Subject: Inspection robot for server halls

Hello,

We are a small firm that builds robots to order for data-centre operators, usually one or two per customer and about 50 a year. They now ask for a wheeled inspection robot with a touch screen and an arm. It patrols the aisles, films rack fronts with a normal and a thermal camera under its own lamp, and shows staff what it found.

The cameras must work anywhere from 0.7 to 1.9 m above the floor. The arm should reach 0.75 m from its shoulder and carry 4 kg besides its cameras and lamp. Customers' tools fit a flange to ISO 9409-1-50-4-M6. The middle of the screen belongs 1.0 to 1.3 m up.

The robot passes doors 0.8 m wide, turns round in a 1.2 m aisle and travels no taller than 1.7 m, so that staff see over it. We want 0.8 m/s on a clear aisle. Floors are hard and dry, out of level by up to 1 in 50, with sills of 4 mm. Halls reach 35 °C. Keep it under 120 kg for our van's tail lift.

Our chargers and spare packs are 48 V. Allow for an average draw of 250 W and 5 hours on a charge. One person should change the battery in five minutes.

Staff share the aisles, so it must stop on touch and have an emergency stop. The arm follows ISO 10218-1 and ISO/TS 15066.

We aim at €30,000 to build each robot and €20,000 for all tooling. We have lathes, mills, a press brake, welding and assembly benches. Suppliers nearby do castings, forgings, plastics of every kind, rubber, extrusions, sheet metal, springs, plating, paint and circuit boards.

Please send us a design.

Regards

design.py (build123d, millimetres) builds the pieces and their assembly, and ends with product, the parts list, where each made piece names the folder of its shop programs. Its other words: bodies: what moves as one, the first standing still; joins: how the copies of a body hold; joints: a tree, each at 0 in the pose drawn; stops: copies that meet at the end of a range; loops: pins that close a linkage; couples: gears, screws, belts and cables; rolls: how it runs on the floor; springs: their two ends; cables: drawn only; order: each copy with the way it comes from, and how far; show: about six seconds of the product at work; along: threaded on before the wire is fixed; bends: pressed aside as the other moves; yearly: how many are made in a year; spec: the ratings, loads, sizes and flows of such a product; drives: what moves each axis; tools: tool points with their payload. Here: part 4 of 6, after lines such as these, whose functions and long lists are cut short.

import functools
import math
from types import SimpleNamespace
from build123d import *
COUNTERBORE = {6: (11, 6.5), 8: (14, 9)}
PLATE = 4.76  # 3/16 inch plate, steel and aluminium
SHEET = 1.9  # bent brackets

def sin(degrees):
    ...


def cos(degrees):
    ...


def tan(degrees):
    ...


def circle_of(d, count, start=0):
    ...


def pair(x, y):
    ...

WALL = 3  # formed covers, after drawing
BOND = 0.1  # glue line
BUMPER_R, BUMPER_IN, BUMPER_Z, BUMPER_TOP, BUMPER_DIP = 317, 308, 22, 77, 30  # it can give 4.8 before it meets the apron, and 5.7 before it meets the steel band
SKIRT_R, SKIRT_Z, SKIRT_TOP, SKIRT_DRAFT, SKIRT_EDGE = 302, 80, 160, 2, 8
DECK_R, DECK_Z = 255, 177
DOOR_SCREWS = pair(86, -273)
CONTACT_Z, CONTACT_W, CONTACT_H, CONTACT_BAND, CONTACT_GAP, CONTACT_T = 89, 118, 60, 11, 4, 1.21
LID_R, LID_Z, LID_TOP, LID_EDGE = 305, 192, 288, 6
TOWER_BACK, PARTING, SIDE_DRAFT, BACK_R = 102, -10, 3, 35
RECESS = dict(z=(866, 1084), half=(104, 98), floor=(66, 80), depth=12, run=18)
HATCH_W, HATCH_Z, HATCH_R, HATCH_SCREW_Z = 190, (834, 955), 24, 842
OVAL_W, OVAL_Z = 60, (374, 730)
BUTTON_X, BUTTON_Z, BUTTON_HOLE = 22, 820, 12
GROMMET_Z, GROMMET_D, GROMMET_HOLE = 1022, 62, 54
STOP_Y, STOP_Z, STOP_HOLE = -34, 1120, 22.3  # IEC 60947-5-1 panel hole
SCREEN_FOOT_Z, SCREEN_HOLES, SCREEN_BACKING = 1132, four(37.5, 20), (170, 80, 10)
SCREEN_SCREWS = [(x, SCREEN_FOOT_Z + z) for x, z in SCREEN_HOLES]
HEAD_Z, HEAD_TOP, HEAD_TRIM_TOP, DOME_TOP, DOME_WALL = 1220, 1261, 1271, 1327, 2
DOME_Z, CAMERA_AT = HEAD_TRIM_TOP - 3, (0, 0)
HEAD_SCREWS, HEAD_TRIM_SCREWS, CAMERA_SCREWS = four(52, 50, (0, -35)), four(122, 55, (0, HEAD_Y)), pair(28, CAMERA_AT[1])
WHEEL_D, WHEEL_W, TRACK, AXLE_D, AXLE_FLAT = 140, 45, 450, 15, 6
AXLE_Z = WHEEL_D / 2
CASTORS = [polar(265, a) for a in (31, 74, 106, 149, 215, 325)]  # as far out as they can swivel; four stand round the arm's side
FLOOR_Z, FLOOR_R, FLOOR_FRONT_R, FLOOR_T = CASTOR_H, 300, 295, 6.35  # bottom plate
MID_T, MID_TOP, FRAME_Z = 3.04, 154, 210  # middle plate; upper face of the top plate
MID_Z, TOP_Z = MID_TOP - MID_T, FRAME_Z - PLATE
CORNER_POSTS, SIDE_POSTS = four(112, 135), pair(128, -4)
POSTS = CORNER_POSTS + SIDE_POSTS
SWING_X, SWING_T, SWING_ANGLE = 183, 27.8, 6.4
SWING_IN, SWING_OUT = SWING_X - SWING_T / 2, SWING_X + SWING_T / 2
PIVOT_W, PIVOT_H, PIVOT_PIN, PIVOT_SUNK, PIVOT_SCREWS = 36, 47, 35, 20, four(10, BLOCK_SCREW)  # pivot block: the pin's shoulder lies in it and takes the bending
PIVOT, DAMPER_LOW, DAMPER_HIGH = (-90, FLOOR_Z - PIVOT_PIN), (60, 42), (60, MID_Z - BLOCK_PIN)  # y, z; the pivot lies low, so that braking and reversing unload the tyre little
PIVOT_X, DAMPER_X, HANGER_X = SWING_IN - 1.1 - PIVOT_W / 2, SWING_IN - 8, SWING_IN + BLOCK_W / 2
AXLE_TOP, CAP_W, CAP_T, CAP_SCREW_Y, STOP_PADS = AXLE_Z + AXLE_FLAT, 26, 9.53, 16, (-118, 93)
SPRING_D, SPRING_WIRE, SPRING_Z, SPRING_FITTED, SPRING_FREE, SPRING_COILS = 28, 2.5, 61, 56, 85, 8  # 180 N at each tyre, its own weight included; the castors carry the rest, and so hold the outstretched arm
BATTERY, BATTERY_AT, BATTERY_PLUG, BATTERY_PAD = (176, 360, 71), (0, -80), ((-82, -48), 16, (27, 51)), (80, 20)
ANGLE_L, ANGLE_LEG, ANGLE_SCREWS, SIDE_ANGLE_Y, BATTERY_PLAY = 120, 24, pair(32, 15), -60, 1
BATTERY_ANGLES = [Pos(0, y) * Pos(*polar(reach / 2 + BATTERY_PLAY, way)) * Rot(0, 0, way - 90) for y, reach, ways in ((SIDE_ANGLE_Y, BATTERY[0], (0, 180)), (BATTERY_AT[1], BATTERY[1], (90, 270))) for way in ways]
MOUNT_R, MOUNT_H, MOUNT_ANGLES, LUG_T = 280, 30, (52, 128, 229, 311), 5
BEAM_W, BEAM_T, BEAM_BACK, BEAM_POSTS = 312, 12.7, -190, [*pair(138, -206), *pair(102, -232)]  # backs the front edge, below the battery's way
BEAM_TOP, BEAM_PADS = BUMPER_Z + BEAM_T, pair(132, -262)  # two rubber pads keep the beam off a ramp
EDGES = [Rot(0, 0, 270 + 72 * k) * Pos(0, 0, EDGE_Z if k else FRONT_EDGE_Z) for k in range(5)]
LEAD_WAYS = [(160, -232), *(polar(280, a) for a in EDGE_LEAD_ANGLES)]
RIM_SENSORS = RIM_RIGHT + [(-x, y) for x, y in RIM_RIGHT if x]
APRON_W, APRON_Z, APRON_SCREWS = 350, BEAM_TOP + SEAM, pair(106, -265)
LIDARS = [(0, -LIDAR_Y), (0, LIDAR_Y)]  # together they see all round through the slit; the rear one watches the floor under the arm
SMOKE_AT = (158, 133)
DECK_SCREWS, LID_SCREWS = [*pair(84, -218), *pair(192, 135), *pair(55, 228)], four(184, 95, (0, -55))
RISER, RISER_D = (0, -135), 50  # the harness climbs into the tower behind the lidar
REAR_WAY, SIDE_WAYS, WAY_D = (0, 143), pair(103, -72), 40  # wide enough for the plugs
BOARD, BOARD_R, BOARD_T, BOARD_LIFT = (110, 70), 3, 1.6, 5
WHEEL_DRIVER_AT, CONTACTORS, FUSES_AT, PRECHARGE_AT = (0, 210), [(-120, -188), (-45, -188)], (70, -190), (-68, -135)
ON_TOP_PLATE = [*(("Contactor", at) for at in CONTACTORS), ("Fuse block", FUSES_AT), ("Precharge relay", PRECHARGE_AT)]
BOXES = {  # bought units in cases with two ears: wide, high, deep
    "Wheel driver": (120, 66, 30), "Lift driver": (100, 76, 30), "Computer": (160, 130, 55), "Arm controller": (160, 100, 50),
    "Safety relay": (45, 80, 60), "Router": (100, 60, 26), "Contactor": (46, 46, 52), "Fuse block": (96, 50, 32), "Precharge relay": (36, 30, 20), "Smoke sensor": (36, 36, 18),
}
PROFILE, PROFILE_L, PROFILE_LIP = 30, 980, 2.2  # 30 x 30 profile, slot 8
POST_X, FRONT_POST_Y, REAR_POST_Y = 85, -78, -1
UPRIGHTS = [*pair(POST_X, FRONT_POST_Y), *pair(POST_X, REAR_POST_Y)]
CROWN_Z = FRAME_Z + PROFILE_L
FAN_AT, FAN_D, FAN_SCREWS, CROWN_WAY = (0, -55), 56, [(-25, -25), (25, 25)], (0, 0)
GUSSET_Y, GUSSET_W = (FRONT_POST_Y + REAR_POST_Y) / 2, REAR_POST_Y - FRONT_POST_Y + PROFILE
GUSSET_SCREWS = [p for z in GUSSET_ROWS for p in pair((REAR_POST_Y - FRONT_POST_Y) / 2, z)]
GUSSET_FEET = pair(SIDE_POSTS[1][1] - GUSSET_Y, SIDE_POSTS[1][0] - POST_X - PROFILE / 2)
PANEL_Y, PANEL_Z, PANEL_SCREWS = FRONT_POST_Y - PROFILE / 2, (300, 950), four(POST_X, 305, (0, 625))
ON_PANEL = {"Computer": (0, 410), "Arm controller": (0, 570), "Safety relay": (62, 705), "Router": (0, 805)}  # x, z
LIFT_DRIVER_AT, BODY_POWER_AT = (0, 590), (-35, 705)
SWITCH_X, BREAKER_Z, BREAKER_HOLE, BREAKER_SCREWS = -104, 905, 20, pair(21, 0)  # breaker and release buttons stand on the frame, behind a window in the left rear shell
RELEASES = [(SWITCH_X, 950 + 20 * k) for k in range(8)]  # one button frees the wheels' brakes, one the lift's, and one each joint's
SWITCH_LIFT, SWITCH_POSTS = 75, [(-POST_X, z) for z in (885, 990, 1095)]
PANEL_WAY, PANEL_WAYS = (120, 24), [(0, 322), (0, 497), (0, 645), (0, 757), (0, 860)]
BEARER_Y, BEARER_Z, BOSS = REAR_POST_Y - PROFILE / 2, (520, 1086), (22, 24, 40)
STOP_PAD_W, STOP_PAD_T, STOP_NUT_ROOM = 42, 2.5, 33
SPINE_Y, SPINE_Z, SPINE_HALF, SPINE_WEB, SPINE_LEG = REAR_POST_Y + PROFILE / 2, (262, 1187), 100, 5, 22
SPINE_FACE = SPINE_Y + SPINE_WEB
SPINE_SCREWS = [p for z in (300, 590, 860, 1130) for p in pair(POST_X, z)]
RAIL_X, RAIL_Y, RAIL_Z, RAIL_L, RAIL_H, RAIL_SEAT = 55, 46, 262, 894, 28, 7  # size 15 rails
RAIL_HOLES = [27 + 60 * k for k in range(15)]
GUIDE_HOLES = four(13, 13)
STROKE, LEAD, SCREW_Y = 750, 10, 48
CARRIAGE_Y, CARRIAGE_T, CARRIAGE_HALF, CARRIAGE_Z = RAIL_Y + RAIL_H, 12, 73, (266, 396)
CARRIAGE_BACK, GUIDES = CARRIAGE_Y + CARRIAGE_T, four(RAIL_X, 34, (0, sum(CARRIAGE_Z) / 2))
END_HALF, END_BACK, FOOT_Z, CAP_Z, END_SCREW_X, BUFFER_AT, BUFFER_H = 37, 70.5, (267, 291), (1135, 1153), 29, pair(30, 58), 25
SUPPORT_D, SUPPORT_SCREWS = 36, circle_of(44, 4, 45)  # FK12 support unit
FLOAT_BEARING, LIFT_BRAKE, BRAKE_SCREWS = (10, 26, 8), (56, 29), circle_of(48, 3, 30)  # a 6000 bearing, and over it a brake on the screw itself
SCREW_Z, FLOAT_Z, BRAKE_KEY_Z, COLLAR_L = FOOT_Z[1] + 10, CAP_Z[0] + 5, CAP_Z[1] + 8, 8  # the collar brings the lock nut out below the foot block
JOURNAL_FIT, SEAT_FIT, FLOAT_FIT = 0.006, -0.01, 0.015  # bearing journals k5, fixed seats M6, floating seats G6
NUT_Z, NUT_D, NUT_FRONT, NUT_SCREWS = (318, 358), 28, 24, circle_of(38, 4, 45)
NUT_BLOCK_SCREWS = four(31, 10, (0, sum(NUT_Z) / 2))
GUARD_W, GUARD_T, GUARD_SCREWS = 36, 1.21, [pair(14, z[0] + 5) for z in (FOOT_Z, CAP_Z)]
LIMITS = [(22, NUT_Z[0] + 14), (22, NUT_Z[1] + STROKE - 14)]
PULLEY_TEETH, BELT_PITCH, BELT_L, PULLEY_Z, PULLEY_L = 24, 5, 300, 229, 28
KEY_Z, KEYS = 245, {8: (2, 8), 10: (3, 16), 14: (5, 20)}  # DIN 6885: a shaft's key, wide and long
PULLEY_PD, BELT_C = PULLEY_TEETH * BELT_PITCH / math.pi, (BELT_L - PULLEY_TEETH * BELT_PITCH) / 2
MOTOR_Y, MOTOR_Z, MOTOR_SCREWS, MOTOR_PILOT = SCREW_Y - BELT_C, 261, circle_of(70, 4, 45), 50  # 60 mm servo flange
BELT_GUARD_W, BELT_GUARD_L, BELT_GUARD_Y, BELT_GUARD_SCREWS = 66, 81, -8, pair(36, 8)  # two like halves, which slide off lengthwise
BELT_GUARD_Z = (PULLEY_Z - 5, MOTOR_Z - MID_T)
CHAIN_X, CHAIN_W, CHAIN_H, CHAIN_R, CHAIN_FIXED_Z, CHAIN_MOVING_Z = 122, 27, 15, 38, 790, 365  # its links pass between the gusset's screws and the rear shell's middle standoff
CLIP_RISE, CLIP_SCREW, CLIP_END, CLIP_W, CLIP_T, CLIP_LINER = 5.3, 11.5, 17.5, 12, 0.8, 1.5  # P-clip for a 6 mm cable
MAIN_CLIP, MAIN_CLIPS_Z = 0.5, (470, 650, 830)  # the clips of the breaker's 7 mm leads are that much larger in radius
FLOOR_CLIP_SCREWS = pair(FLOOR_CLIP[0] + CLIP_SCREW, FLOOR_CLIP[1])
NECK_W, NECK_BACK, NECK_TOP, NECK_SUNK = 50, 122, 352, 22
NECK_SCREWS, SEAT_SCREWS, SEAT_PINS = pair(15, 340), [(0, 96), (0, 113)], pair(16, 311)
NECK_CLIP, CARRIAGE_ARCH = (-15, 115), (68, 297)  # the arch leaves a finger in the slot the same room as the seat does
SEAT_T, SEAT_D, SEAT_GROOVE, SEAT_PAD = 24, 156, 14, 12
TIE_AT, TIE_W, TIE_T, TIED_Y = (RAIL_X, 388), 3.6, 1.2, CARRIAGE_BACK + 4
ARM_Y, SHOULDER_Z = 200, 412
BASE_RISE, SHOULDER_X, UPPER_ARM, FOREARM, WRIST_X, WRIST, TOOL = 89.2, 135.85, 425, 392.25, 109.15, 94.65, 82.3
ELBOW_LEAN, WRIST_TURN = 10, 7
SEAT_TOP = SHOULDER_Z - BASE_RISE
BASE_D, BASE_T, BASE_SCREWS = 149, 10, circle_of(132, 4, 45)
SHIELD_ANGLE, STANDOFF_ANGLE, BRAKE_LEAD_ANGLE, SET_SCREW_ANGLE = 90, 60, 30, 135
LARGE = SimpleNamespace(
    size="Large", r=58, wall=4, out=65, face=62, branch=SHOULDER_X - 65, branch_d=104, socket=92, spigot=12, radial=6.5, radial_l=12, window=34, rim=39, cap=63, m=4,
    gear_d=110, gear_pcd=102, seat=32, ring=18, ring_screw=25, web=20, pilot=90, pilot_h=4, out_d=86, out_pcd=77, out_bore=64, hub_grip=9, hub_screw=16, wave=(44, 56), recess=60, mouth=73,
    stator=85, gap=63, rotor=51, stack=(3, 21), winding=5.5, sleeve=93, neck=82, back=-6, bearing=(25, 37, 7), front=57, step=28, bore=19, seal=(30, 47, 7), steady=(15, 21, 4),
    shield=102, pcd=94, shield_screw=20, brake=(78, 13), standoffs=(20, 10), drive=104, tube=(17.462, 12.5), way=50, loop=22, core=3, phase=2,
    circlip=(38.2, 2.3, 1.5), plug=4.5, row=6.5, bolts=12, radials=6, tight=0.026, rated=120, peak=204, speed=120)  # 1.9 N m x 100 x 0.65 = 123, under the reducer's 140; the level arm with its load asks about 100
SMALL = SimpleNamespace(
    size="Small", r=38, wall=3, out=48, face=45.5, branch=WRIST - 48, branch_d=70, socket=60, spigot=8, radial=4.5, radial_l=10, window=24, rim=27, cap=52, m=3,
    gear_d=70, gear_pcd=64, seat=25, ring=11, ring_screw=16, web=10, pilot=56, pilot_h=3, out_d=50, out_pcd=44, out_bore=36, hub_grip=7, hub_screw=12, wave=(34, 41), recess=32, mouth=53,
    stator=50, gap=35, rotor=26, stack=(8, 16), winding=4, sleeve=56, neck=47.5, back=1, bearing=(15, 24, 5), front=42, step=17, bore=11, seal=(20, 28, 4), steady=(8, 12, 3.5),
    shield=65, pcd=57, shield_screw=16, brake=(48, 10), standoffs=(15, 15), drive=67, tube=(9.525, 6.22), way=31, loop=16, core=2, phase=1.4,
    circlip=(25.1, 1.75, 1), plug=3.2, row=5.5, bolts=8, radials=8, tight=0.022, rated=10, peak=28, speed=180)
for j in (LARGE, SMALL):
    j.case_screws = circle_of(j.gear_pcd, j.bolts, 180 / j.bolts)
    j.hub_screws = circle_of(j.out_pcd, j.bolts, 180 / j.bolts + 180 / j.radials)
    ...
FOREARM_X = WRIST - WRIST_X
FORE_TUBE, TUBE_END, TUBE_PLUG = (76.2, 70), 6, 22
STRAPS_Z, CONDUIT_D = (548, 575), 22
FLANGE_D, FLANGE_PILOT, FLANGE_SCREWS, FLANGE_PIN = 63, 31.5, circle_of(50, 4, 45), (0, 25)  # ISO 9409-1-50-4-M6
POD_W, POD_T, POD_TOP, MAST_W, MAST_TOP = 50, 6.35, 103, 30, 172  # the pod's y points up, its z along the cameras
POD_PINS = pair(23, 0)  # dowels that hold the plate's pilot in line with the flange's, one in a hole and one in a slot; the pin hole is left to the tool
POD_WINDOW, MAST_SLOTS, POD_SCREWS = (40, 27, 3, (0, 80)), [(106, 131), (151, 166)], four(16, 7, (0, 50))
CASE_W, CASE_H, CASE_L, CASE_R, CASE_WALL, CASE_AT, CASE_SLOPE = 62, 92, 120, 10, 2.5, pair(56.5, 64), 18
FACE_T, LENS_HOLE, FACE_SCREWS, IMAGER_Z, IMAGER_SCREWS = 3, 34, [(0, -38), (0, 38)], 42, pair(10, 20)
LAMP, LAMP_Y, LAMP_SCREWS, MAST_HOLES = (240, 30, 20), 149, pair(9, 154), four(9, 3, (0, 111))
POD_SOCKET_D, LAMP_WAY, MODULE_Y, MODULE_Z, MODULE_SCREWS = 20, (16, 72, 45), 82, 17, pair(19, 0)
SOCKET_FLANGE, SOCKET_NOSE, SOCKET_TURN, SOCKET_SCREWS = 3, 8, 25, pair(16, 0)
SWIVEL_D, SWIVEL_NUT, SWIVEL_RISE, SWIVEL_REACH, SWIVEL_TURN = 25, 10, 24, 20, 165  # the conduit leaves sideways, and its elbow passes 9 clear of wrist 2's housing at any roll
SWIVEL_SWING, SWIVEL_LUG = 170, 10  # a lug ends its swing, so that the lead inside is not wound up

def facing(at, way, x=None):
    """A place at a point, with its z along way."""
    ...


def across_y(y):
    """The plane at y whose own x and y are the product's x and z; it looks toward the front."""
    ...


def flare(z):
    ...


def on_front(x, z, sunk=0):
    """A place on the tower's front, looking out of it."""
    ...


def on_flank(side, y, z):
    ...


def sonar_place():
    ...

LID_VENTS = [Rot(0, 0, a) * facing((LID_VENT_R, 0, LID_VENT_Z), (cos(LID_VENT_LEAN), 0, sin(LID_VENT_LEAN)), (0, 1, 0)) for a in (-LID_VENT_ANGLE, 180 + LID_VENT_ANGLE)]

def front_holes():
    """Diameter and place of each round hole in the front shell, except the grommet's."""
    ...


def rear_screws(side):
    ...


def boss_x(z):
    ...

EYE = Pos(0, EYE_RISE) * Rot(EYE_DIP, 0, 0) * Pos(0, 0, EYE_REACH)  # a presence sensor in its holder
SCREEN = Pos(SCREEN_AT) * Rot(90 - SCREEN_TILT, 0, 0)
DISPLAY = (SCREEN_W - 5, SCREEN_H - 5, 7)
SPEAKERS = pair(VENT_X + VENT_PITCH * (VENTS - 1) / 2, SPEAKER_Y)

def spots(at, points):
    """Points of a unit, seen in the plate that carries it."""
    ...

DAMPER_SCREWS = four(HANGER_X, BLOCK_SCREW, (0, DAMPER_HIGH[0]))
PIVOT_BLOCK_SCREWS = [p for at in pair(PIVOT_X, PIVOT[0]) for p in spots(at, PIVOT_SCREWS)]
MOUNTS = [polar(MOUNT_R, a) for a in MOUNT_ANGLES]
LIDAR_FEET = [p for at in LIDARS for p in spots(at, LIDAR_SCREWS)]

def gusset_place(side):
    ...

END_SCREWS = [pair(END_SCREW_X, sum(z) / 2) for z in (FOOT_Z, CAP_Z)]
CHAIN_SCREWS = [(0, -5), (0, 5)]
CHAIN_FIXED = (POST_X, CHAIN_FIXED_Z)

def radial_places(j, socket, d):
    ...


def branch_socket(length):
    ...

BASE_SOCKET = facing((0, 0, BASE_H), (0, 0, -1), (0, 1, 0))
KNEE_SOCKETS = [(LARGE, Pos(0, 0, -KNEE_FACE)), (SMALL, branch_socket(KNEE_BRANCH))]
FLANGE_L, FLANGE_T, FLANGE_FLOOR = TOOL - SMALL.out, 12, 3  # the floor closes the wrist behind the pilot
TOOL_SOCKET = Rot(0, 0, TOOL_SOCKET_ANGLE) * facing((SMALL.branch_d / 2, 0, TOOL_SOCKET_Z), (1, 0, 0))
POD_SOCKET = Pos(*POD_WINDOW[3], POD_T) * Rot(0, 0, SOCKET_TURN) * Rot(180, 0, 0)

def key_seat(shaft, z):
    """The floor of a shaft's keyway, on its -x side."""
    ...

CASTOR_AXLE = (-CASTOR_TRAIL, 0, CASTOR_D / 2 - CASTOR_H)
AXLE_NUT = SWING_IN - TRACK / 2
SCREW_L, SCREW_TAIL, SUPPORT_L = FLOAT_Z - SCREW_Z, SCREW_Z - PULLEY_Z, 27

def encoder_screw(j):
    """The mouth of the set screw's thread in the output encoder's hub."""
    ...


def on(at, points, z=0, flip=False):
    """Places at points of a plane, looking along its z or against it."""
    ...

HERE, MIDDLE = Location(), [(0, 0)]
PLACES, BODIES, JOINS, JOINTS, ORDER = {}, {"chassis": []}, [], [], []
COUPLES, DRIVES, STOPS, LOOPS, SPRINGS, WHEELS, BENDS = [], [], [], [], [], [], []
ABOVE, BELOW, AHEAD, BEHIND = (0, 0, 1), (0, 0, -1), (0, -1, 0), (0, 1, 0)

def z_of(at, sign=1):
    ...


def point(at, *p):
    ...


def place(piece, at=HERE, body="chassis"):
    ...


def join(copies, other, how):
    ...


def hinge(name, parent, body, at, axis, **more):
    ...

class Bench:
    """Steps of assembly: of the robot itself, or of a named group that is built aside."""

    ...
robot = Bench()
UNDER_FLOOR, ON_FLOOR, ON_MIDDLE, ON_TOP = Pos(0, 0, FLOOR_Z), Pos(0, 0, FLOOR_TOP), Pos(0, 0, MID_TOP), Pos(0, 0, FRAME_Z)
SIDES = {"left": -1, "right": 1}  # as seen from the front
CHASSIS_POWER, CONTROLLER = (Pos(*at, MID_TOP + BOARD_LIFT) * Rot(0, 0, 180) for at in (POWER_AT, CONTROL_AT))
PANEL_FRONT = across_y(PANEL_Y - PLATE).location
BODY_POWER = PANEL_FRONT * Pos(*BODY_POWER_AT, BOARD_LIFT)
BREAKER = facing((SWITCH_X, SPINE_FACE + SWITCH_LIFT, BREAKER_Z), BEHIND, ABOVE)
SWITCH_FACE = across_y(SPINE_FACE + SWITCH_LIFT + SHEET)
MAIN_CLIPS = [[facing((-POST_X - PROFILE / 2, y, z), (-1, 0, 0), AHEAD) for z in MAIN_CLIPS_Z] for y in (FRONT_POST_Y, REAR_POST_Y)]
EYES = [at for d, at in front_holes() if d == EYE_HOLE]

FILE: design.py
def build_running_gear():
    weldment = Bench("floor")
    floor = weldment.fit("Bottom plate", UNDER_FLOOR)
    join(weldment.fit("Bumper band", HERE, BELOW), floor, "weld")
    robot.take(weldment, None)
    robot.each("Rim sensor", on(UNDER_FLOOR, RIM_SENSORS, flip=True))
    robot.each("Sensor nut", on(ON_FLOOR, RIM_SENSORS))
    for k, (x, y) in enumerate(CASTORS, 1):
        at, fork, wheel = Pos(x, y, FLOOR_Z) * Rot(0, 0, -90), f"castor {k}", f"castor wheel {k}"
        axle = at * Pos(CASTOR_AXLE) * Rot(-90, 0, 0)
        parts = robot.put([place("Castor plate", at), place("Castor fork", at, fork), place("Castor wheel", axle, wheel)], BELOW)
        hinge(fork, "chassis", fork, (x, y, FLOOR_Z - 6), ABOVE)
        hinge(wheel, fork, wheel, axle.position, (1, 0, 0))
        WHEELS.append([wheel, parts[2]])
    robot.each("Nut M10", on(ON_FLOOR, CASTORS))
    robot.put([place("Pivot block", UNDER_FLOOR * Pos(x, y) * Rot(0, 0, 180 * (x < 0))) for x, y in pair(PIVOT_X, PIVOT[0])], BELOW)
    robot.screws("Cap", 6, 16, on(ON_FLOOR, PIVOT_BLOCK_SCREWS))
    for name, side in SIDES.items():
        swing, wheel, out = f"{name} swing arm", f"{name} wheel", (side, 0, 0)
        pads = robot.put([place("Stop pad", Pos(side * SWING_X, y, FLOOR_Z)) for y in STOP_PADS], BELOW)
        join(pads, floor, "glue")
        bench = Bench(swing, swing)
        arm = bench.fit("Swing arm", Plane.YZ.offset(side * SWING_X - SWING_T / 2).location)
        join(bench.each("Bush", [facing((side * SWING_X + k * SWING_T / 2, *PIVOT), (k, 0, 0)) for k in (-1, 1)]), arm, "press")
        hub = facing((side * TRACK / 2, 0, AXLE_Z), out, ABOVE)
        motor = bench.put([place("Hub motor stator", hub, swing), place("Hub motor wheel", hub, wheel)], ABOVE, 100)
        cap = Pos(side * SWING_X, 0, AXLE_TOP)
        bench.fit("Axle cap", cap, ABOVE)
        bench.screws("Cap", 6, 20, on(cap, [(0, -CAP_SCREW_Y), (0, CAP_SCREW_Y)], CAP_T))
        bench.fit("Lock nut", hub * Pos(0, 0, AXLE_NUT), (-side, 0, 0))
        robot.take(bench, BELOW)
        robot.each("Shoulder screw 10x50", [facing((side * (PIVOT_X + PIVOT_W / 2 - PIVOT_SUNK), *PIVOT), out)], 80)
        hinge(swing, "chassis", swing, (side * SWING_X, *PIVOT), (1, 0, 0), range=[-SWING_ANGLE, SWING_ANGLE])
        hinge(wheel, swing, wheel, hub.position, (1, 0, 0))
        STOPS.extend({"joint": swing, "at": k * SWING_ANGLE, "between": [arm, pad]} for k, pad in zip((-1, 1), pads))
        DRIVES.append({"joint": wheel, "by": motor, "rated": 8.5, "peak": 25.5, "speed": 820, "brake": True})
        WHEELS.append([wheel, motor[1]])
    join(robot.each("Lead grommet", on(ON_FLOOR, LEAD_WAYS)), floor, "snap")
    robot.unit("Wheel driver", ON_FLOOR * Pos(*WHEEL_DRIVER_AT))
    for x, y in FLOOR_CLIP_SCREWS:
        robot.clip(ON_FLOOR * Pos(x, y) * Rot(0, 0, 180 * (x < 0)))


def battery_angles(places, way):
    """Gives the places of their screws."""
    robot.put([place("Battery angle", ON_FLOOR * at) for at in places], way)
    return [p for at in places for p in on(ON_FLOOR * at, ANGLE_SCREWS, SHEET)]


def build_decks():
    robot.screws("Button", 4, 6, battery_angles(BATTERY_ANGLES[:3], ABOVE))
    robot.each("Lower post", on(ON_FLOOR, POSTS), 100)
    robot.screws("Cap", 8, 16, on(UNDER_FLOOR, POSTS, flip=True))
    deck = Bench("middle deck")
    plate = deck.fit("Middle plate", Pos(0, 0, MID_Z))
    join(deck.each("Deck grommet", on(HERE, [REAR_WAY, *SIDE_WAYS], MID_TOP)), plate, "snap")
    join(deck.fit("Battery pad", ON_FLOOR * Pos(*BATTERY_AT) * Pos(0, (BATTERY[1] - BATTERY_PAD[1]) / 2, BATTERY[2]), BELOW), plate, "glue")
    deck.each("Lidar", on(ON_MIDDLE, LIDARS))
    deck.screws("Button", 3, 8, on(ON_MIDDLE, LIDAR_FEET, -MID_T, True))
    deck.unit("Smoke sensor", ON_MIDDLE * Pos(*SMOKE_AT))
    deck.board("Power module", CHASSIS_POWER)
    deck.board("Chassis controller", CONTROLLER)
    deck.standoffs(3, DECK_Z - WALL - MID_TOP, on(ON_MIDDLE, DECK_SCREWS))
    for name, side in SIDES.items():
        damper, rod, swing = f"{name} damper", f"{name} damper rod", f"{name} swing arm"
        high, low, seat = (side * DAMPER_X, *DAMPER_HIGH), (side * DAMPER_X, *DAMPER_LOW), (side * DAMPER_X, DAMPER_LOW[0], SPRING_Z)
        bench = Bench(damper, damper)
        bench.fit("Damper body", Pos(high))
        spring = bench.fit("Wheel spring", Pos(seat), BELOW)
        bench.fit("Damper rod", Pos(low), BELOW, body=rod)
        bench.fit("Damper block", Pos(side * HANGER_X, DAMPER_HIGH[0], MID_Z), (side, 0, 0), body="chassis")
        bench.each("Shoulder screw 10x16", [facing((side * SWING_IN, *DAMPER_HIGH), (-side, 0, 0))], 31, "chassis")
        deck.take(bench, BELOW)
        hinge(damper, "chassis", damper, high, (1, 0, 0))
        JOINTS.append({"name": rod, "type": "slide", "on": damper, "moves": rod, "at": seat, "axis": ABOVE, "range": [-17, 17]})
        LOOPS.append({"between": [rod, swing], "at": low, "axis": (1, 0, 0)})
        SPRINGS.append({"copy": spring, "from": [rod, seat], "to": [damper, (*seat[:2], SPRING_Z + SPRING_FITTED)]})
    deck.screws("Cap", 6, 12, on(ON_MIDDLE, DAMPER_SCREWS))
    robot.take(deck, ABOVE, 130)
    robot.each("Upper post", on(ON_MIDDLE, POSTS))
    for name, side in SIDES.items():
        robot.each("Shoulder screw 10x16", [facing((side * SWING_IN, *DAMPER_LOW), (-side, 0, 0))], 31, f"{name} swing arm")


def build_bumper():
    robot.fit("Apron", HERE, AHEAD)
    robot.screws("Button", 4, 10, on(UNDER_FLOOR, APRON_SCREWS, -4, True))
    robot.put([place("Beam spacer", at) for at in on(HERE, BEAM_POSTS, BEAM_TOP)], BELOW)
    beam = robot.fit("Bumper beam", Pos(0, 0, BUMPER_Z), BELOW)
    robot.screws("Cap", 8, 50, on(ON_FLOOR, BEAM_POSTS))
    join(robot.put([place("Stop pad", at) for at in on(HERE, BEAM_PADS, BUMPER_Z)], BELOW), beam, "glue")
    for k, at in enumerate(EDGES):
        join(robot.fit("Safety edge", at, z_of(at * Rot(0, 90, 0))), "Bumper band-1" if k else beam, "glue")
    robot.each("Bumper mount", on(UNDER_FLOOR, MOUNTS, flip=True))
    robot.screws("Cap", 6, 12, on(ON_FLOOR, MOUNTS))
    bumper = robot.fit("Bumper", HERE, ABOVE, 200)  # it floats on its rubber mounts, and wherever it is pushed in by 2.5 it trips the edge behind it; counted with the chassis
    join(robot.put([place("Bumper lug", Rot(0, 0, a)) for a in MOUNT_ANGLES], BELOW), bumper, "glue")
    robot.screws("Button", 6, 10, on(UNDER_FLOOR, MOUNTS, -MOUNT_H - LUG_T, True))


def build_skirt():
    """Screwed down from above while the deck is open; in service a spanner reaches the heads through the lidar's slit."""
    for name, side in SIDES.items():
        skirt = robot.fit(f"Skirt {name}", HERE, (side, 0, 0), 330)
    robot.screws("Hexagon", 3, 8, on(HERE, DECK_SCREWS, DECK_Z))
    join(robot.each("Range sensor", [sonar_place()]), skirt, "glue")


def build_frame():
    frame = Bench("frame")
    plate = frame.fit("Top plate", Pos(0, 0, TOP_Z))
    join(frame.each("Riser grommet", on(HERE, [RISER], FRAME_Z)), plate, "snap")
    frame.each("Upright", on(ON_TOP, UPRIGHTS))
    frame.screws("Cap", 8, 20, on(ON_TOP, UPRIGHTS, -PLATE, True))
    gussets = [[gusset_place(side) * facing((x, 0, z), BEHIND) for x, z in GUSSET_SCREWS] for side in (-1, 1)]
    bearers = [on(across_y(BEARER_Y), pair(POST_X, z)) for z in BEARER_Z]
    faces = [*sum(gussets + bearers + MAIN_CLIPS, []), *on(across_y(PANEL_Y), PANEL_SCREWS), *on(across_y(SPINE_Y), SPINE_SCREWS, flip=True)]
    frame.put([place("Slot nut", facing(point(at, 0, 0, -PROFILE_LIP), z_of(at), ABOVE)) for at in faces], ABOVE, PROFILE_L)
    for side, screws in zip((-1, 1), gussets):
        frame.fit("Gusset", gusset_place(side), (side, 0, 0), 120)
        frame.screws("Button", 5, 10, [at * Pos(0, 0, MID_T) for at in screws])
    for name, z, screws in zip(("Lower bearer", "Upper bearer"), BEARER_Z, bearers):
        frame.fit(name, across_y(BEARER_Y).location * Pos(0, z), (1, 0, 0), 300)
        frame.screws("Button", 5, 12, [at * Pos(0, 0, PLATE) for at in screws])
    for screw in sum(MAIN_CLIPS, []):
        frame.clip(screw, "Main clip", MAIN_CLIP)
    feet = [p for side in (-1, 1) for p in on(gusset_place(side), GUSSET_FEET, MID_T)]
    through = [at for at in feet if at.position.Y < GUSSET_Y]
    frame.screws("Cap", 8, 20, through)
    frame.each("Nut M8", [p for at in through for p in on(at, MIDDLE, -MID_T - PLATE, True)])
    crown = frame.fit("Crown", Pos(0, 0, CROWN_Z), ABOVE)
    join(frame.each("Crown grommet", on(HERE, [CROWN_WAY], CROWN_Z + PLATE)), crown, "snap")
    frame.screws("Cap", 8, 20, on(HERE, UPRIGHTS, CROWN_Z + PLATE))
    frame.fit("Fan", Pos(*FAN_AT, CROWN_Z + PLATE), ABOVE)
    frame.screws("Cap", 4, 20, on(HERE, spots(FAN_AT, FAN_SCREWS), CROWN_Z + PLATE + 15))
    robot.take(frame, ABOVE)
    robot.screws("Cap", 8, 20, [at for at in feet if at.position.Y > GUSSET_Y])
    robot.screws("Cap", 8, 16, on(ON_TOP, CORNER_POSTS))
    for name, at in ON_TOP_PLATE:
        robot.unit(name, ON_TOP * Pos(*at))
    panel = Bench("equipment")
    plate = panel.fit("Equipment panel", across_y(PANEL_Y).location)
    join(panel.each("Panel grommet", on(PANEL_FRONT, PANEL_WAYS[:3])), plate, "snap")
    for name, at in ON_PANEL.items():
        panel.unit(name, PANEL_FRONT * Pos(*at))
    panel.unit("Lift driver", on(across_y(PANEL_Y), [LIFT_DRIVER_AT], flip=True)[0])
    panel.board("Power module", BODY_POWER)
    robot.take(panel, AHEAD)
    robot.screws("Button", 5, 12, on(PANEL_FRONT, PANEL_SCREWS))

def build_lift():
    lift, axis = Bench("lift"), Pos(0, SCREW_Y)
    lift.fit("Lift backbone")
    rails = [facing((x, RAIL_Y, RAIL_Z), BEHIND, ABOVE) for x in (-RAIL_X, RAIL_X)]
    for rail in rails:
        lift.put([place("Rail", rail), *(place("Guide block", facing((x, RAIL_Y, z), BEHIND, ABOVE), "carriage") for x, z in GUIDES if x * rail.position.X > 0)], BEHIND)
    rail_screws = [at for rail in rails for at in on(rail, [(x, 0) for x in RAIL_HOLES], 9.7)]
    guides = [step["put"].pop() for step in lift.steps[-2:] for _ in range(2)]
    lift.screws("Cap", 4, 16, rail_screws)
    lift.put(guides, BELOW, 180)
    lift.put([place("Limit sensor", facing((x, SPINE_FACE, z), BEHIND)) for x, z in LIMITS], AHEAD)
    lift.each("Sensor nut", on(across_y(SPINE_Y), LIMITS))

    spindle = Bench("spindle")
    screw, nut = spindle.put([place("Ball screw", axis * Pos(0, 0, SCREW_Z), "lift screw"), place("Ball nut", axis * Pos(0, 0, NUT_Z[1]), "carriage")])
    holder = spindle.fit("Nut block", HERE, BELOW, 150, "carriage")
    spindle.screws("Cap", 5, 20, on(axis, NUT_SCREWS, NUT_Z[1] + 10), "carriage")
    support = axis * Pos(0, 0, FOOT_Z[1])
    foot = Bench("foot block")
    foot.fit("Foot block")
    foot.put([place("Support housing", support), place("Support sleeve", support, "lift screw")], ABOVE)
    foot.screws("Cap", 4, 16, on(support, SUPPORT_SCREWS, 6))
    low_buffers = foot.each("Lift buffer", on(HERE, BUFFER_AT, FOOT_Z[1]))
    spindle.take(foot, BELOW)
    spindle.fit("Support collar", axis * Pos(0, 0, SCREW_Z - SUPPORT_L), BELOW, body="lift screw")
    spindle.fit("Lock nut", axis * Pos(0, 0, SCREW_Z - SUPPORT_L - COLLAR_L), BELOW, body="lift screw")
    top, brake = Bench("top block"), axis * Pos(0, 0, CAP_Z[1])
    top.fit("Top block")
    high_buffers = top.each("Lift buffer", on(HERE, BUFFER_AT, CAP_Z[0], True))
    spindle.take(top, ABOVE)
    join(spindle.bearing("Screw bearing", axis * Pos(0, 0, FLOAT_Z), ABOVE, 40, "lift screw")[0], screw, "press")
    spindle.each("Key 2x8", [axis * key_seat(8, BRAKE_KEY_Z)], body="lift screw")
    spindle.put([place("Lift brake", brake), place("Lift brake disc", brake, "lift screw")], ABOVE)
    spindle.screws("Cap", 3, 35, on(brake, BRAKE_SCREWS, LIFT_BRAKE[1]))
    lift.take(spindle, BEHIND)
    bracket = Pos(0, SPINE_Y, MOTOR_Z - MID_T) * Rot(0, 0, 180)
    lift.fit("Motor bracket", bracket, AHEAD)
    lift.screws("Cap", 6, 20, on(across_y(SPINE_Y - MID_T), END_SCREWS[0]))
    lift.screws("Cap", 6, 16, on(across_y(SPINE_Y), END_SCREWS[1]))
    flange = Pos(0, MOTOR_Y, MOTOR_Z)
    motor = lift.put([place("Lift motor", flange), place("Lift motor shaft", flange, "lift motor")], ABOVE)
    lift.screws("Cap", 5, 20, on(flange, MOTOR_SCREWS, 10))
    lift.each("Nut M5", on(flange, MOTOR_SCREWS, -MID_T, True))
    pulleys = []
    for piece, y, shaft, body in (("Screw pulley", SCREW_Y, 10, "lift screw"), ("Motor pulley", MOTOR_Y, 14, "lift motor")):
        lift.each("Key {}x{}".format(*KEYS[shaft]), [Pos(0, y) * key_seat(shaft, KEY_Z)], body=body)
        pulleys += lift.each(piece, on(HERE, [(0, y)], PULLEY_Z + PULLEY_L, True), body=body)
        lift.each("Set screw", [facing((shaft / 2 + 8, y, PULLEY_Z + PULLEY_L - 4), (1, 0, 0))], body=body)
    belt = lift.fit("Belt", Pos(0, SCREW_Y - BELT_C / 2, PULLEY_Z + 2.5), in_place="wound")  # laid over the pulleys before the motor is drawn tight
    for name, way in (("rear", BEHIND), ("front", AHEAD)):
        cover, at = Bench(f"{name} belt guard"), Pos(0, BELT_GUARD_Y) * Rot(0, 0, 180 * (way == AHEAD))
        half = cover.fit("Belt guard", at)
        join(cover.each("Insert M3", on(at, BELT_GUARD_SCREWS, BELT_GUARD_Z[1])), half, "press")
        lift.take(cover, way, 100)
        lift.screws("Button", 3, 8, on(at, BELT_GUARD_SCREWS, MOTOR_Z))
    guard = across_y(END_BACK + GUARD_T)
    lift.fit("Screw guard", guard.location, BEHIND)
    lift.screws("Button", 3, 5, on(guard, sum(GUARD_SCREWS, []), flip=True))
    carriage = lift.fit("Carriage", across_y(CARRIAGE_Y).location, BEHIND, body="carriage")
    back = across_y(CARRIAGE_BACK)
    lift.screws("Cap", 4, 16, on(back, [p for at in GUIDES for p in spots(at, GUIDE_HOLES)], flip=True), "carriage")
    lift.screws("Cap", 6, 16, on(back, NUT_BLOCK_SCREWS, COUNTERBORE[6][1], True), "carriage")
    for piece, at, grip, length, body in (("Chain anchor", facing((CHAIN_FIXED[0], SPINE_FACE, CHAIN_FIXED_Z), BEHIND, (1, 0, 0)), 3.4, 8, "chassis"),
                                          ("Chain driver", facing((CARRIAGE_HALF, CARRIAGE_Y + CARRIAGE_T / 2, CHAIN_MOVING_Z), (1, 0, 0), BEHIND), 4, 10, "carriage")):
        lift.each(piece, [at], body=body)
        lift.screws("Button", 4, length, on(at, CHAIN_SCREWS, grip), body)
    join(lift.fit("Cable tie", Plane.YZ.offset(TIE_AT[0] - TIE_W / 2).location, body="carriage", in_place="tied"), carriage, "tie")
    robot.take(lift, BEHIND, 260)
    robot.screws("Button", 5, 12, on(across_y(SPINE_FACE), SPINE_SCREWS, flip=True))

    ends = [FOOT_Z[1] + BUFFER_H - NUT_Z[0], CAP_Z[0] - BUFFER_H - NUT_Z[1]]
    JOINTS.append({"name": "lift", "type": "slide", "on": "chassis", "moves": "carriage", "at": (0, RAIL_Y + 10, sum(CARRIAGE_Z) / 2), "axis": ABOVE, "range": ends})
    hinge("lift screw", "chassis", "lift screw", support.position, ABOVE)
    hinge("lift motor", "chassis", "lift motor", flange.position, ABOVE)
    STOPS.extend({"joint": "lift", "at": end, "between": [holder, buffers[0]]} for end, buffers in zip(ends, (low_buffers, high_buffers)))
    COUPLES.append({"follows": "lift screw", "drive": "lift", "ratio": -360 / LEAD, "between": [screw, nut], "unit": True})
    COUPLES.append({"follows": "lift motor", "drive": "lift screw", "between": pulleys[::-1], "belt": belt})
    DRIVES.append({"joint": "lift", "by": motor, "rated": 360, "peak": 1070, "speed": 200, "brake": True})


def build_tower_covers():
    robot.standoffs(4, LID_TOP - WALL - FRAME_Z, on(ON_TOP, LID_SCREWS))
    lid = robot.fit("Lid", HERE, ABOVE, 1050)
    robot.screws("Button", 4, 10, on(HERE, LID_SCREWS, LID_TOP))
    join(robot.each("Lid vent", LID_VENTS), lid, "glue")
    join(robot.fit("Foot trim", HERE, ABOVE, 950), lid, "glue")

    head = robot.fit("Head", HERE, ABOVE)
    robot.screws("Button", 4, 10, on(HERE, HEAD_SCREWS, CROWN_Z + PLATE + 5))
    join(robot.each("Speaker", on(HERE, SPEAKERS, HEAD_Z + WALL)), head, "glue")
    top = Bench("camera deck")
    trim = top.fit("Head trim")
    join(top.each("Insert M3", on(HERE, HEAD_TRIM_SCREWS, HEAD_TOP, True)), trim, "press")
    top.fit("Head camera", Pos(*CAMERA_AT, DOME_Z), ABOVE)
    top.screws("Button", 3, 8, on(HERE, CAMERA_SCREWS, HEAD_TOP + 4, True))
    join(top.fit("Dome", HERE, ABOVE), trim, "glue")
    robot.take(top, ABOVE)
    robot.screws("Cap", 3, 8, on(HERE, HEAD_TRIM_SCREWS, HEAD_TOP - WALL, True))
    robot.by_way_of((0, 0, -70))

    front, deep = Bench("front"), RECESS["depth"]
    shell = front.fit("Front shell")
    bosses = [(side * boss_x(z), z) for z in BEARER_Z for side in (-1, 1)]
    names = ("Shell boss left", "Shell boss right", "Stop boss", "Upper shell boss")
    join(front.put([place(name, HERE if name == "Stop boss" else Pos(x, BEARER_Y - PLATE, z)) for name, (x, z) in zip(names, bosses)], BEHIND), shell, "glue")
    for boss, insert in zip(front.steps[-1]["put"], front.each("Insert M4", on(across_y(BEARER_Y - PLATE), bosses, flip=True))):
        join(insert, boss, "press")
    hatch_frame, latch = front.fit("Hatch frame", HERE, BEHIND, 180), on_front(0, HATCH_SCREW_Z)
    join(hatch_frame, shell, "glue")
    join(front.each("Insert M3", [latch * Pos(0, 0, -WALL)]), hatch_frame, "press")
    front.fit("Hatch", HERE, AHEAD, 100)
    front.screws("Button", 3, 8, [latch])
    oval = on_front(0, sum(OVAL_Z) / 2)
    cover = front.fit("Antenna cover", oval, BEHIND, 230)
    join(cover, shell, "glue")
    join(front.each("Antenna", on(oval, MIDDLE, -WALL - BOND - 2, True)), cover, "glue")
    join(front.each("Grommet", [on_front(0, GROMMET_Z, deep)]), shell, "glue")
    join(front.each("Ledge button", [at for d, at in front_holes() if d == BUTTON_HOLE]), shell, "glue")
    holders = front.each("Sensor holder", EYES)
    join(holders, shell, "glue")
    for holder, sensor in zip(holders, front.each("Presence sensor", [at * EYE for at in EYES])):
        join(sensor, holder, "glue")
    stop = on_flank(-1, STOP_Y, STOP_Z)
    front.put([place("Stop button", stop), place("Stop mushroom", stop, "stop button")], z_of(stop))
    front.fit("Stop nut", stop * Pos(0, 0, -WALL - STOP_PAD_T), z_of(stop, -1))
    JOINTS.append({"name": "stop button", "type": "slide", "on": "chassis", "moves": "stop button", "at": tuple(stop.position), "axis": z_of(stop, -1), "range": [0, 4]})
    screen = Bench("screen")
    housing = screen.fit("Screen housing")
    screws = [on_front(x, z) * Rot(180, 0, 0) for x, z in SCREEN_SCREWS]
    join(screen.each("Insert M4", screws), housing, "press")
    join(screen.each("Display", [SCREEN * Pos(0, 0, -DISPLAY[2])]), housing, "glue")
    front.take(screen, AHEAD)
    front.each("Screen backing", on(on_front(0, SCREEN_FOOT_Z), MIDDLE, -WALL, True), 120)
    front.screws("Button", 4, 12, [at * Pos(0, 0, WALL + MID_T) for at in screws])
    robot.take(front, AHEAD, 320)
    robot.screws("Button", 4, 12, on(across_y(BEARER_Y), bosses, flip=True))
    for side in SIDES.values():
        for (x, z), foot in zip(rear_screws(side), (SPINE_FACE, SPINE_FACE, BEARER_Y)):
            robot.standoffs(4, round(TOWER_BACK - WALL + flare(z) / 4 - foot), [facing((x, foot, z), BEHIND)])


def build_switches():
    robot.standoffs(4, SWITCH_LIFT, on(across_y(SPINE_FACE), SWITCH_POSTS, flip=True))
    switches = Bench("switches")
    plate = switches.fit("Switch plate", SWITCH_FACE.location)
    switches.fit("Breaker", BREAKER, AHEAD)
    switches.screws("Button", 4, 8, on(BREAKER, BREAKER_SCREWS, SHEET))
    join(switches.each("Release button", on(SWITCH_FACE, RELEASES, flip=True)), plate, "glue")
    robot.take(switches, BEHIND)
    robot.screws("Button", 4, 8, on(SWITCH_FACE, SWITCH_POSTS, flip=True))


def joint_module(name, j, at, socket, holds, turns):
    """One joint, built on the bench but for its cap. Its housing lies at `at` on the body `holds`; its hub, on `turns`, is clocked to the socket that it enters."""
    size, rotor, out = j.size, f"{name} rotor", socket * Pos(0, 0, -j.out)
    front, rear = z_of(at), z_of(at, -1)
    module = Bench(f"{name} module", holds)
    housing = module.fit(f"{size} housing", at)
    stator = module.fit(f"{size} stator", at, front, 80)
    bench = Bench(f"{name} shield", holds)
    shield = bench.fit(f"{size} end shield", at)
    rear_rings = bench.bearing(f"{size} bearing", at * Pos(0, 0, j.rear), front, 20, rotor)
    join(bench.fit(f"{size} circlip", at * Pos(0, 0, j.rear + j.bearing[2]), front, 20), shield, "snap")
    module.take(bench, rear)
    brake = module.put([place(f"{size} brake", at, holds), place(f"{size} brake disc", at, rotor)], rear)
    module.screws("Cap", j.m, j.shield_screw, on(at, circle_of(j.pcd, 3, SHIELD_ANGLE), j.shield_z - 3, True))
    bench = Bench(f"{name} shaft", rotor)
    shaft = bench.fit(f"{size} rotor shaft", at)
    magnets = bench.fit(f"{size} rotor", at, rear)
    module.take(bench, front)
    bench = Bench(f"{name} reducer", holds)
    case, output, wave = bench.put([place(f"{size} reducer case", at, holds), place(f"{size} reducer output", out, turns), place(f"{size} wave generator", at, rotor)], front)
    join(bench.fit(f"{size} shaft seal", at * Pos(0, 0, j.seat - j.pilot_h), rear), case, "press")
    module.take(bench, front)
    module.screws("Cap", j.m, j.ring_screw, on(at, j.case_screws, j.seat + j.ring))
    seal = module.fit(f"{size} face seal", at, front)
    front_rings = module.bearing(f"{size} bearing", at * Pos(0, 0, j.front), front, 20, rotor, turns)  # its outer ring slides in the hub, against a wave washer
    bench = Bench(f"{name} hub", turns)
    hub = bench.fit(f"{size} hub", out)
    bench.fit(f"{size} wave washer", at * Pos(0, 0, j.front + j.bearing[2]), rear)
    tube = bench.fit(f"{size} cable tube", out, rear)
    module.take(bench, front)
    module.screws("Cap", j.m, j.hub_screw, on(out, j.hub_screws, j.face + j.hub_grip), turns)
    encoder = module.fit(f"{size} motor encoder", at, rear, body=rotor)
    module.bearing(f"{size} steady", at * Pos(0, 0, j.tail), rear, 40, turns, rotor)  # centres the cable tube in the rotor shaft, beside the encoder
    posts = circle_of(j.pcd, 3, STANDOFF_ANGLE)
    module.standoffs(3, j.standoffs[0], on(at, posts, j.shield_z, True))
    module.fit(f"{size} joint drive", at, rear)
    module.fit(f"{size} output encoder", at, rear, body=turns)
    module.each("Ring set screw", [at * encoder_screw(j) * Pos(0, 0, -FLOAT_FIT / 2)], j.r, turns)
    module.standoffs(3, j.standoffs[1], on(at, posts, j.drive_z - BOARD_T, True))
    join([stator, seal], housing, "glue")
    join([magnets, encoder], shaft, "glue")
    join(tube, hub, "glue")
    join([wave, brake[1], rear_rings[0], front_rings[0]], shaft, "press")
    join(rear_rings[1], shield, "press")
    parent, child = (turns, holds) if name in ("base", "shoulder") else (holds, turns)
    posed = POSE.get(name, 0)
    hinge(name, parent, child, point(at, 0, 0, j.seat + j.ring / 2), front, range=[end - posed for end in RANGES[name]])
    hinge(rotor, holds, rotor, point(at, 0, 0, j.rear + j.bearing[2] / 2), front)
    COUPLES.append({"follows": rotor, "drive": name, "ratio": 101 if child == turns else -101, "between": [wave, output if child == turns else case], "unit": True})
    DRIVES.append({"joint": name, "by": [stator, magnets], "rated": j.rated, "peak": j.peak, "speed": j.speed, "brake": True})
    return module


POSE = {"elbow": -ELBOW_LEAN, "wrist 1": -ELBOW_LEAN, "wrist 2": -WRIST_TURN}
# The controller's limits. The base swings from one side of the tower round to the other; the rest spare the arm's own foot and the cores in the cable tubes.
RANGES = {"base": (-10, 190), "shoulder": (-120, 120), "elbow": (-150, 150), **{f"wrist {k}": (-170, 170) for k in (1, 2, 3)}}
BASE = Pos(0, ARM_Y, SEAT_TOP)
J1 = facing((0, ARM_Y, SHOULDER_Z), BELOW, (-1, 0, 0))
J2 = facing((-SHOULDER_X, ARM_Y, SHOULDER_Z), (1, 0, 0), ABOVE)
J3 = J2 * Pos(UPPER_ARM, 0, 0) * Rot(0, 0, 180)
KNEE = J3 * Pos(0, 0, SHOULDER_X + FOREARM_X) * Rot(0, 0, 180 - ELBOW_LEAN)
J4 = KNEE * Pos(FOREARM, 0, 0) * Rot(0, 180, 0)
J5 = facing(point(J4, 0, 0, WRIST), ABOVE, (1, 0, 0))
J6 = facing(point(J5, 0, 0, WRIST), (sin(WRIST_TURN), cos(WRIST_TURN), 0), BELOW)
HOUSINGS = [(LARGE, J1, "shoulder"), (LARGE, J2, "upper arm"), (LARGE, J3, "upper arm"), (SMALL, J4, "forearm"), (SMALL, J5, "wrist 1"), (SMALL, J6, "wrist 2")]
FLANGE = J6 * Pos(0, 0, SMALL.out) * Rot(0, 0, 90)
POD = FLANGE * Pos(0, 0, FLANGE_L)
POD_PLUG = POD * Pos(*POD_WINDOW[3], POD_T - SOCKET_FLANGE) * Rot(0, 0, SWIVEL_TURN) * Rot(180, 0, 0)
STRAPS = [Pos(-SHOULDER_X, ARM_Y, z) * Rot(0, 0, 75) for z in STRAPS_Z]
FOREARM_STRAPS = [KNEE * facing((x, 0, 0), (1, 0, 0), (0, 0, 1)) for x in (130, 200)]


def build_arm():
    arm = Bench("arm", "carriage")

    def couple(group, j, socket, way, body):
        arm.take(group, z_of(socket, way), 60)
        arm.screws("Countersunk", j.m, j.radial_l, radial_places(j, socket, j.branch_d - 0.6), body)

    mouth = {at: at * branch_socket(j.branch) for j, at, _ in HOUSINGS}
    elbow, knee = (KNEE * socket for _, socket in KNEE_SOCKETS)
    seat = arm.fit("Arm seat", Pos(0, 0, SEAT_TOP))
    join(arm.fit("Safety pad", Pos(0, 0, SEAT_TOP - SEAT_T), BELOW), seat, "glue")
    join(arm.fit("Cord grip", facing((28, ARM_Y, SEAT_TOP - SEAT_GROOVE / 2), (1, 0, 0)), ABOVE), seat, "clamp")
    arm.fit("Arm base", BASE, ABOVE)
    arm.screws("Cap", 8, 30, on(BASE, BASE_SCREWS, BASE_T))
    couple(joint_module("base", LARGE, J1, BASE * BASE_SOCKET, "shoulder", "carriage"), LARGE, BASE * BASE_SOCKET, -1, "carriage")
    couple(joint_module("shoulder", LARGE, J2, mouth[J1], "upper arm", "shoulder"), LARGE, mouth[J1], -1, "shoulder")
    bench = Bench("upper arm", "upper arm")
    tube = bench.fit("Upper arm tube", mouth[J2] * Rot(180, 0, 0))
    join(bench.put([place("Upper arm strap", at, "upper arm") for at in STRAPS], in_place="wound"), tube, "tie")
    couple(bench, LARGE, mouth[J2], -1, "upper arm")
    couple(joint_module("elbow", LARGE, J3, elbow, "upper arm", "forearm"), LARGE, mouth[J3], 1, "upper arm")
    bench = Bench("forearm", "forearm")
    tube = bench.fit("Forearm tube", knee * Rot(180, 0, 0) * Pos(0, 0, TUBE_END))
    join(bench.each("Tube end", [knee, mouth[J4]]), tube, "glue")
    join(bench.put([place("Forearm strap", at, "forearm") for at in FOREARM_STRAPS], in_place="wound"), tube, "tie")
    bench.fit("Forearm knee", KNEE, z_of(knee))
    bench.screws("Countersunk", SMALL.m, SMALL.radial_l, radial_places(SMALL, knee, SMALL.branch_d - 0.6))
    couple(bench, LARGE, elbow, 1, "forearm")
    couple(joint_module("wrist 1", SMALL, J4, mouth[J5], "forearm", "wrist 1"), SMALL, mouth[J4], 1, "forearm")
    couple(joint_module("wrist 2", SMALL, J5, mouth[J6], "wrist 1", "wrist 2"), SMALL, mouth[J5], 1, "wrist 1")
    couple(joint_module("wrist 3", SMALL, J6, FLANGE, "wrist 2", "pod"), SMALL, mouth[J6], 1, "wrist 2")
    arm.fit("Tool flange", FLANGE, z_of(FLANGE), body="pod")
    arm.each("Tool socket", [FLANGE * TOOL_SOCKET], body="pod")
    arm.screws("Countersunk", SMALL.m, SMALL.radial_l, radial_places(SMALL, FLANGE, SMALL.branch_d - 0.6), "pod")
    for j, at, body in HOUSINGS:  # each bus lead is threaded as its link goes on and plugged in from the open end; then the caps close the joints
        arm.fit(f"{j.size} cap", at, z_of(at, -1), body=body)
        arm.screws("Button", 3, 8, on(at, circle_of(j.pcd, 3, STANDOFF_ANGLE), j.boss_z - 3, True), body, sunk=30)
    join(robot.each("Dowel", on(across_y(CARRIAGE_BACK - 6), SEAT_PINS, flip=True), body="carriage"), "Carriage-1", "press")
    neck = Bench(body="carriage")
    neck.fit("Neck", HERE, BEHIND)
    neck.screws("Cap", 8, 25, on(across_y(NECK_BACK), NECK_SCREWS, NECK_SUNK, True))
    neck.take(arm, BEHIND, 240)
    neck.screws("Cap", 8, 40, on(HERE, SEAT_SCREWS, NECK_TOP - COUNTERBORE[8][1]))
    neck.by_way_of((0, 0, 60), (320, 0, 0))
    neck.clip(Pos(*NECK_CLIP, NECK_TOP) * Rot(0, 0, 180))


def build_rear_shells():
    """They slide in from the sides and carry no lead, and so come off with the arm in place."""
    for k, (name, side) in enumerate(SIDES.items(), 1):
        rear = Bench(f"{name} rear")
        shell = rear.fit(f"Rear shell {name}")
        brush = rear.fit("Slot brush", Pos(0, TOWER_BACK - WALL - 1.5) * Rot(0, 0, 180 * (side < 0)), AHEAD, 130)
        join(brush, shell, "glue")
        BENDS.extend([brush, other] for other in ("Arm seat-1", "Safety pad-1", "Neck-1", f"Cap screw M8x25-{k}", "Cap screw M8x40-1"))
        robot.take(rear, BEHIND)
        robot.by_way_of((0, 6, 0), (side * 320, 0, 0))
        robot.screws("Button", 4, 10, [facing((x, TOWER_BACK + flare(z - 3) / 4, z), BEHIND) for x, z in rear_screws(side)])


def build_pod():
    pod, out = Bench("pod", "pod"), z_of(POD)
    housing = pod.fit("Pod housing", POD)
    join(pod.each("Insert M3", on(POD, POD_SCREWS + spots(POD_SOCKET, SOCKET_SCREWS), POD_T, True)), housing, "press")
    pod.each("Pod socket", [POD * POD_SOCKET])
    pod.screws("Button", 3, 8, on(POD * POD_SOCKET, SOCKET_SCREWS, SOCKET_FLANGE))
    for name, unit, (x, y) in zip(("Thermal imager", "Camera"), ("PoE splitter", "Pod switch"), CASE_AT):
        module, imager, face = POD * Pos(x, MODULE_Y, MODULE_Z), POD * Pos(x, y, IMAGER_Z), POD * Pos(x, y, CASE_L)
        pod.fit(unit, module, out, 110)
        pod.screws("Tapping", 2.9, 9.5, on(module, MODULE_SCREWS, 3))
        pod.fit(name, imager, out, 90)
        pod.screws("Cap", 3, 8, on(imager * across_y(-18.5).location, IMAGER_SCREWS))
        pod.fit("Pod face", face, out)
        pod.screws("Tapping", 2.9, 13, on(face, FACE_SCREWS, FACE_T))
    join(pod.each("Climate tag", [POD * facing((CASE_AT[0][0] + 6, CASE_AT[0][1] + CASE_H / 2, 24), BEHIND, (1, 0, 0))]), housing, "glue")
    pod.fit("Pod plate", POD, z_of(POD, -1))
    pod.screws("Button", 3, 10, on(POD, POD_SCREWS, flip=True))
    pod.fit("Lamp", POD * Pos(0, LAMP_Y, POD_T), out)
    pod.screws("Button", 3, 12, on(POD, LAMP_SCREWS, flip=True))
    join(robot.each("Dowel", on(POD, POD_PINS, -8), body="pod"), "Tool flange-1", "press")
    robot.take(pod, out, 60)
    robot.screws("Cap", 6, 16, on(POD, FLANGE_SCREWS, POD_T), "pod")
    swivel = robot.put([place("Pod plug", POD_PLUG, "pod"), place("Pod elbow", POD_PLUG, "conduit swivel")], z_of(POD_PLUG), 20)
    hinge("conduit swivel", "pod", "conduit swivel", point(POD_PLUG, 0, 0, SWIVEL_NUT + 3), out, range=[-SWIVEL_SWING, SWIVEL_SWING], holds_by=swivel)
    STOPS.extend({"joint": "conduit swivel", "at": k * SWIVEL_SWING, "between": swivel} for k in (-1, 1))


def build_battery():
    """Battery and door go in last, and so come out of the whole robot."""
    robot.fit("Battery", ON_FLOOR * Pos(*BATTERY_AT), AHEAD, 450)
    robot.each("Thumb screw", battery_angles(BATTERY_ANGLES[3:], AHEAD))
    robot.by_way_of((0, 0, 10), (0, -80, 0))
    bench = Bench("door")
    door = bench.fit("Battery door")
    turn = Pos(0, 0, CONTACT_Z) * Rot(0, 180, 0) * Pos(0, 0, -CONTACT_Z)
    join(bench.put([place("Charging contact", at) for at in (HERE, turn)], AHEAD), door, "glue")
    join(bench.each("Dock sensor", [facing((0, -296, CONTACT_Z), BEHIND, (1, 0, 0))]), door, "glue")
    robot.take(bench, AHEAD)
    robot.by_way_of((0, 0, 12), (0, -80, 0))
    robot.screws("Button", 3, 10, on(HERE, DOOR_SCREWS, SKIRT_TOP))


for stage in (build_running_gear, build_decks, build_bumper, build_skirt, build_frame, build_lift, build_tower_covers, build_switches, build_arm, build_rear_shells, build_pod, build_battery):
    stage()


CABLES = []
TERMINALS = [(x, y) for y in (28, -28) for x in (-36, -12, 12, 36)]  # J1 to J8 on both boards
RED, BLACK, SIGNAL = "red rubber", "black rubber", "grey rubber"


def cable(d, finish, *route, body="chassis"):
    """Straight runs between corners, each bent to four diameters where there is room; a body's name holds for the corners after it."""
    corners = []
    for item in route:
        if isinstance(item, str):
            body = item
        elif not corners or (Vector(item) - corners[-1][1]).length > 0.01:
            corners.append((body, Vector(item)))
    runs = [b[1] - a[1] for a, b in zip(corners, corners[1:])]
    through = [(*corners[0], runs[0])]
    for k, ((body, corner), before, after) in enumerate(zip(corners[1:], runs, runs[1:])):
        room = min(before.length / (1.02 if k == 0 else 2.02), after.length / (1.02 if k == len(runs) - 2 else 2.02))
        reach = min(4 * d * tan(before.get_angle(after) / 2), room)
        if reach > 0.3:
            through += [(body, corner - before.normalized() * reach, before), (body, corner + after.normalized() * reach, after)]
    through.append((*corners[-1], runs[-1]))
    kept = [a for a, b in zip(through, through[1:]) if (b[1] - a[1]).length > 1] + through[-1:]
    hose(d, finish, *kept)


def twin(d, *route):
    """A red and a black single core, side by side."""
    corners = [Vector(p) for p in route]
    for finish, side in ((RED, 1), (BLACK, -1)):
        shift = Vector(1, 1, 1) * (0.4 * d * side)
        first, last = (end + shift.project_to_plane(Plane((0, 0, 0), z_dir=end - inner)) for end, inner in (corners[:2], corners[:-3:-1]))
        cable(d, finish, first, *(p + shift for p in corners[1:-1]), last)


def hose(d, finish, *through):
    tidy = lambda v: tuple(round(c, 3) for c in v)
    CABLES.append({"d": d, "finish": finish, "through": [[body, tidy(Vector(at)), tidy(Vector(way).normalized())] for body, at, way in through]})


def terminal(board, number, lead=24):
    """A terminal, and the point to which its lead runs straight out."""
    x, y = TERMINALS[number - 1]
    return [point(board, x, y, BOARD_T + 3.4), point(board, x, y + math.copysign(lead, y), BOARD_T + 3.4)]


DECK_RUN, FOOT_RUN, LANE_Y = MID_TOP + BOARD_LIFT + BOARD_T + 3.4, 276, PANEL_Y - PLATE - BOARD_LIFT - BOARD_T - 3.4
WHEEL_DRIVER_FRONT = WHEEL_DRIVER_AT[1] - BOXES["Wheel driver"][1] / 2


def riser(x, y):
    return [(RISER[0] + x, RISER[1] + y, z) for z in (DECK_RUN, FOOT_RUN)]


def breaker_stud(up):
    return point(BREAKER, up, -6, -42)


def clipped_run(screws):
    """The ends of a main lead's straight run through its clips, from below."""
    x, y, _ = point(screws[0], -CLIP_SCREW - MAIN_CLIP, 0, CLIP_RISE + MAIN_CLIP)
    return [(x, y, MAIN_CLIPS_Z[0] - 15), (x, y, MAIN_CLIPS_Z[-1] + 15)]


def stud(unit, at, x, y=0):
    """A terminal on top of a unit on the top plate."""
    return (at[0] + x, at[1] + y, FRAME_Z + BOXES[unit][2])


def fuse(x, y, level):
    """From a terminal of the fuse block straight up to a level."""
    start = stud("Fuse block", FUSES_AT, x, y)
    return [start, (*start[:2], level)]


def port(unit, lane, up=0):
    """A socket in the side of a unit on the panel, and its lead's way out to the lane beside the panel."""
    x, z = ON_PANEL[unit]
    return [(x + math.copysign(BOXES[unit][0] / 2, lane), LANE_Y, z + up), (lane, LANE_Y, z + up)]


def feed(number, lane):
    """From a terminal of the body's power module to a lane."""
    pad, out = terminal(BODY_POWER, number, 28)
    return [pad, out, (lane, *out[1:])]


def down(lane, x, y):
    """Down a lane and through the riser to the middle deck."""
    return [(lane, LANE_Y, FOOT_RUN), *riser(x, y)[::-1]]
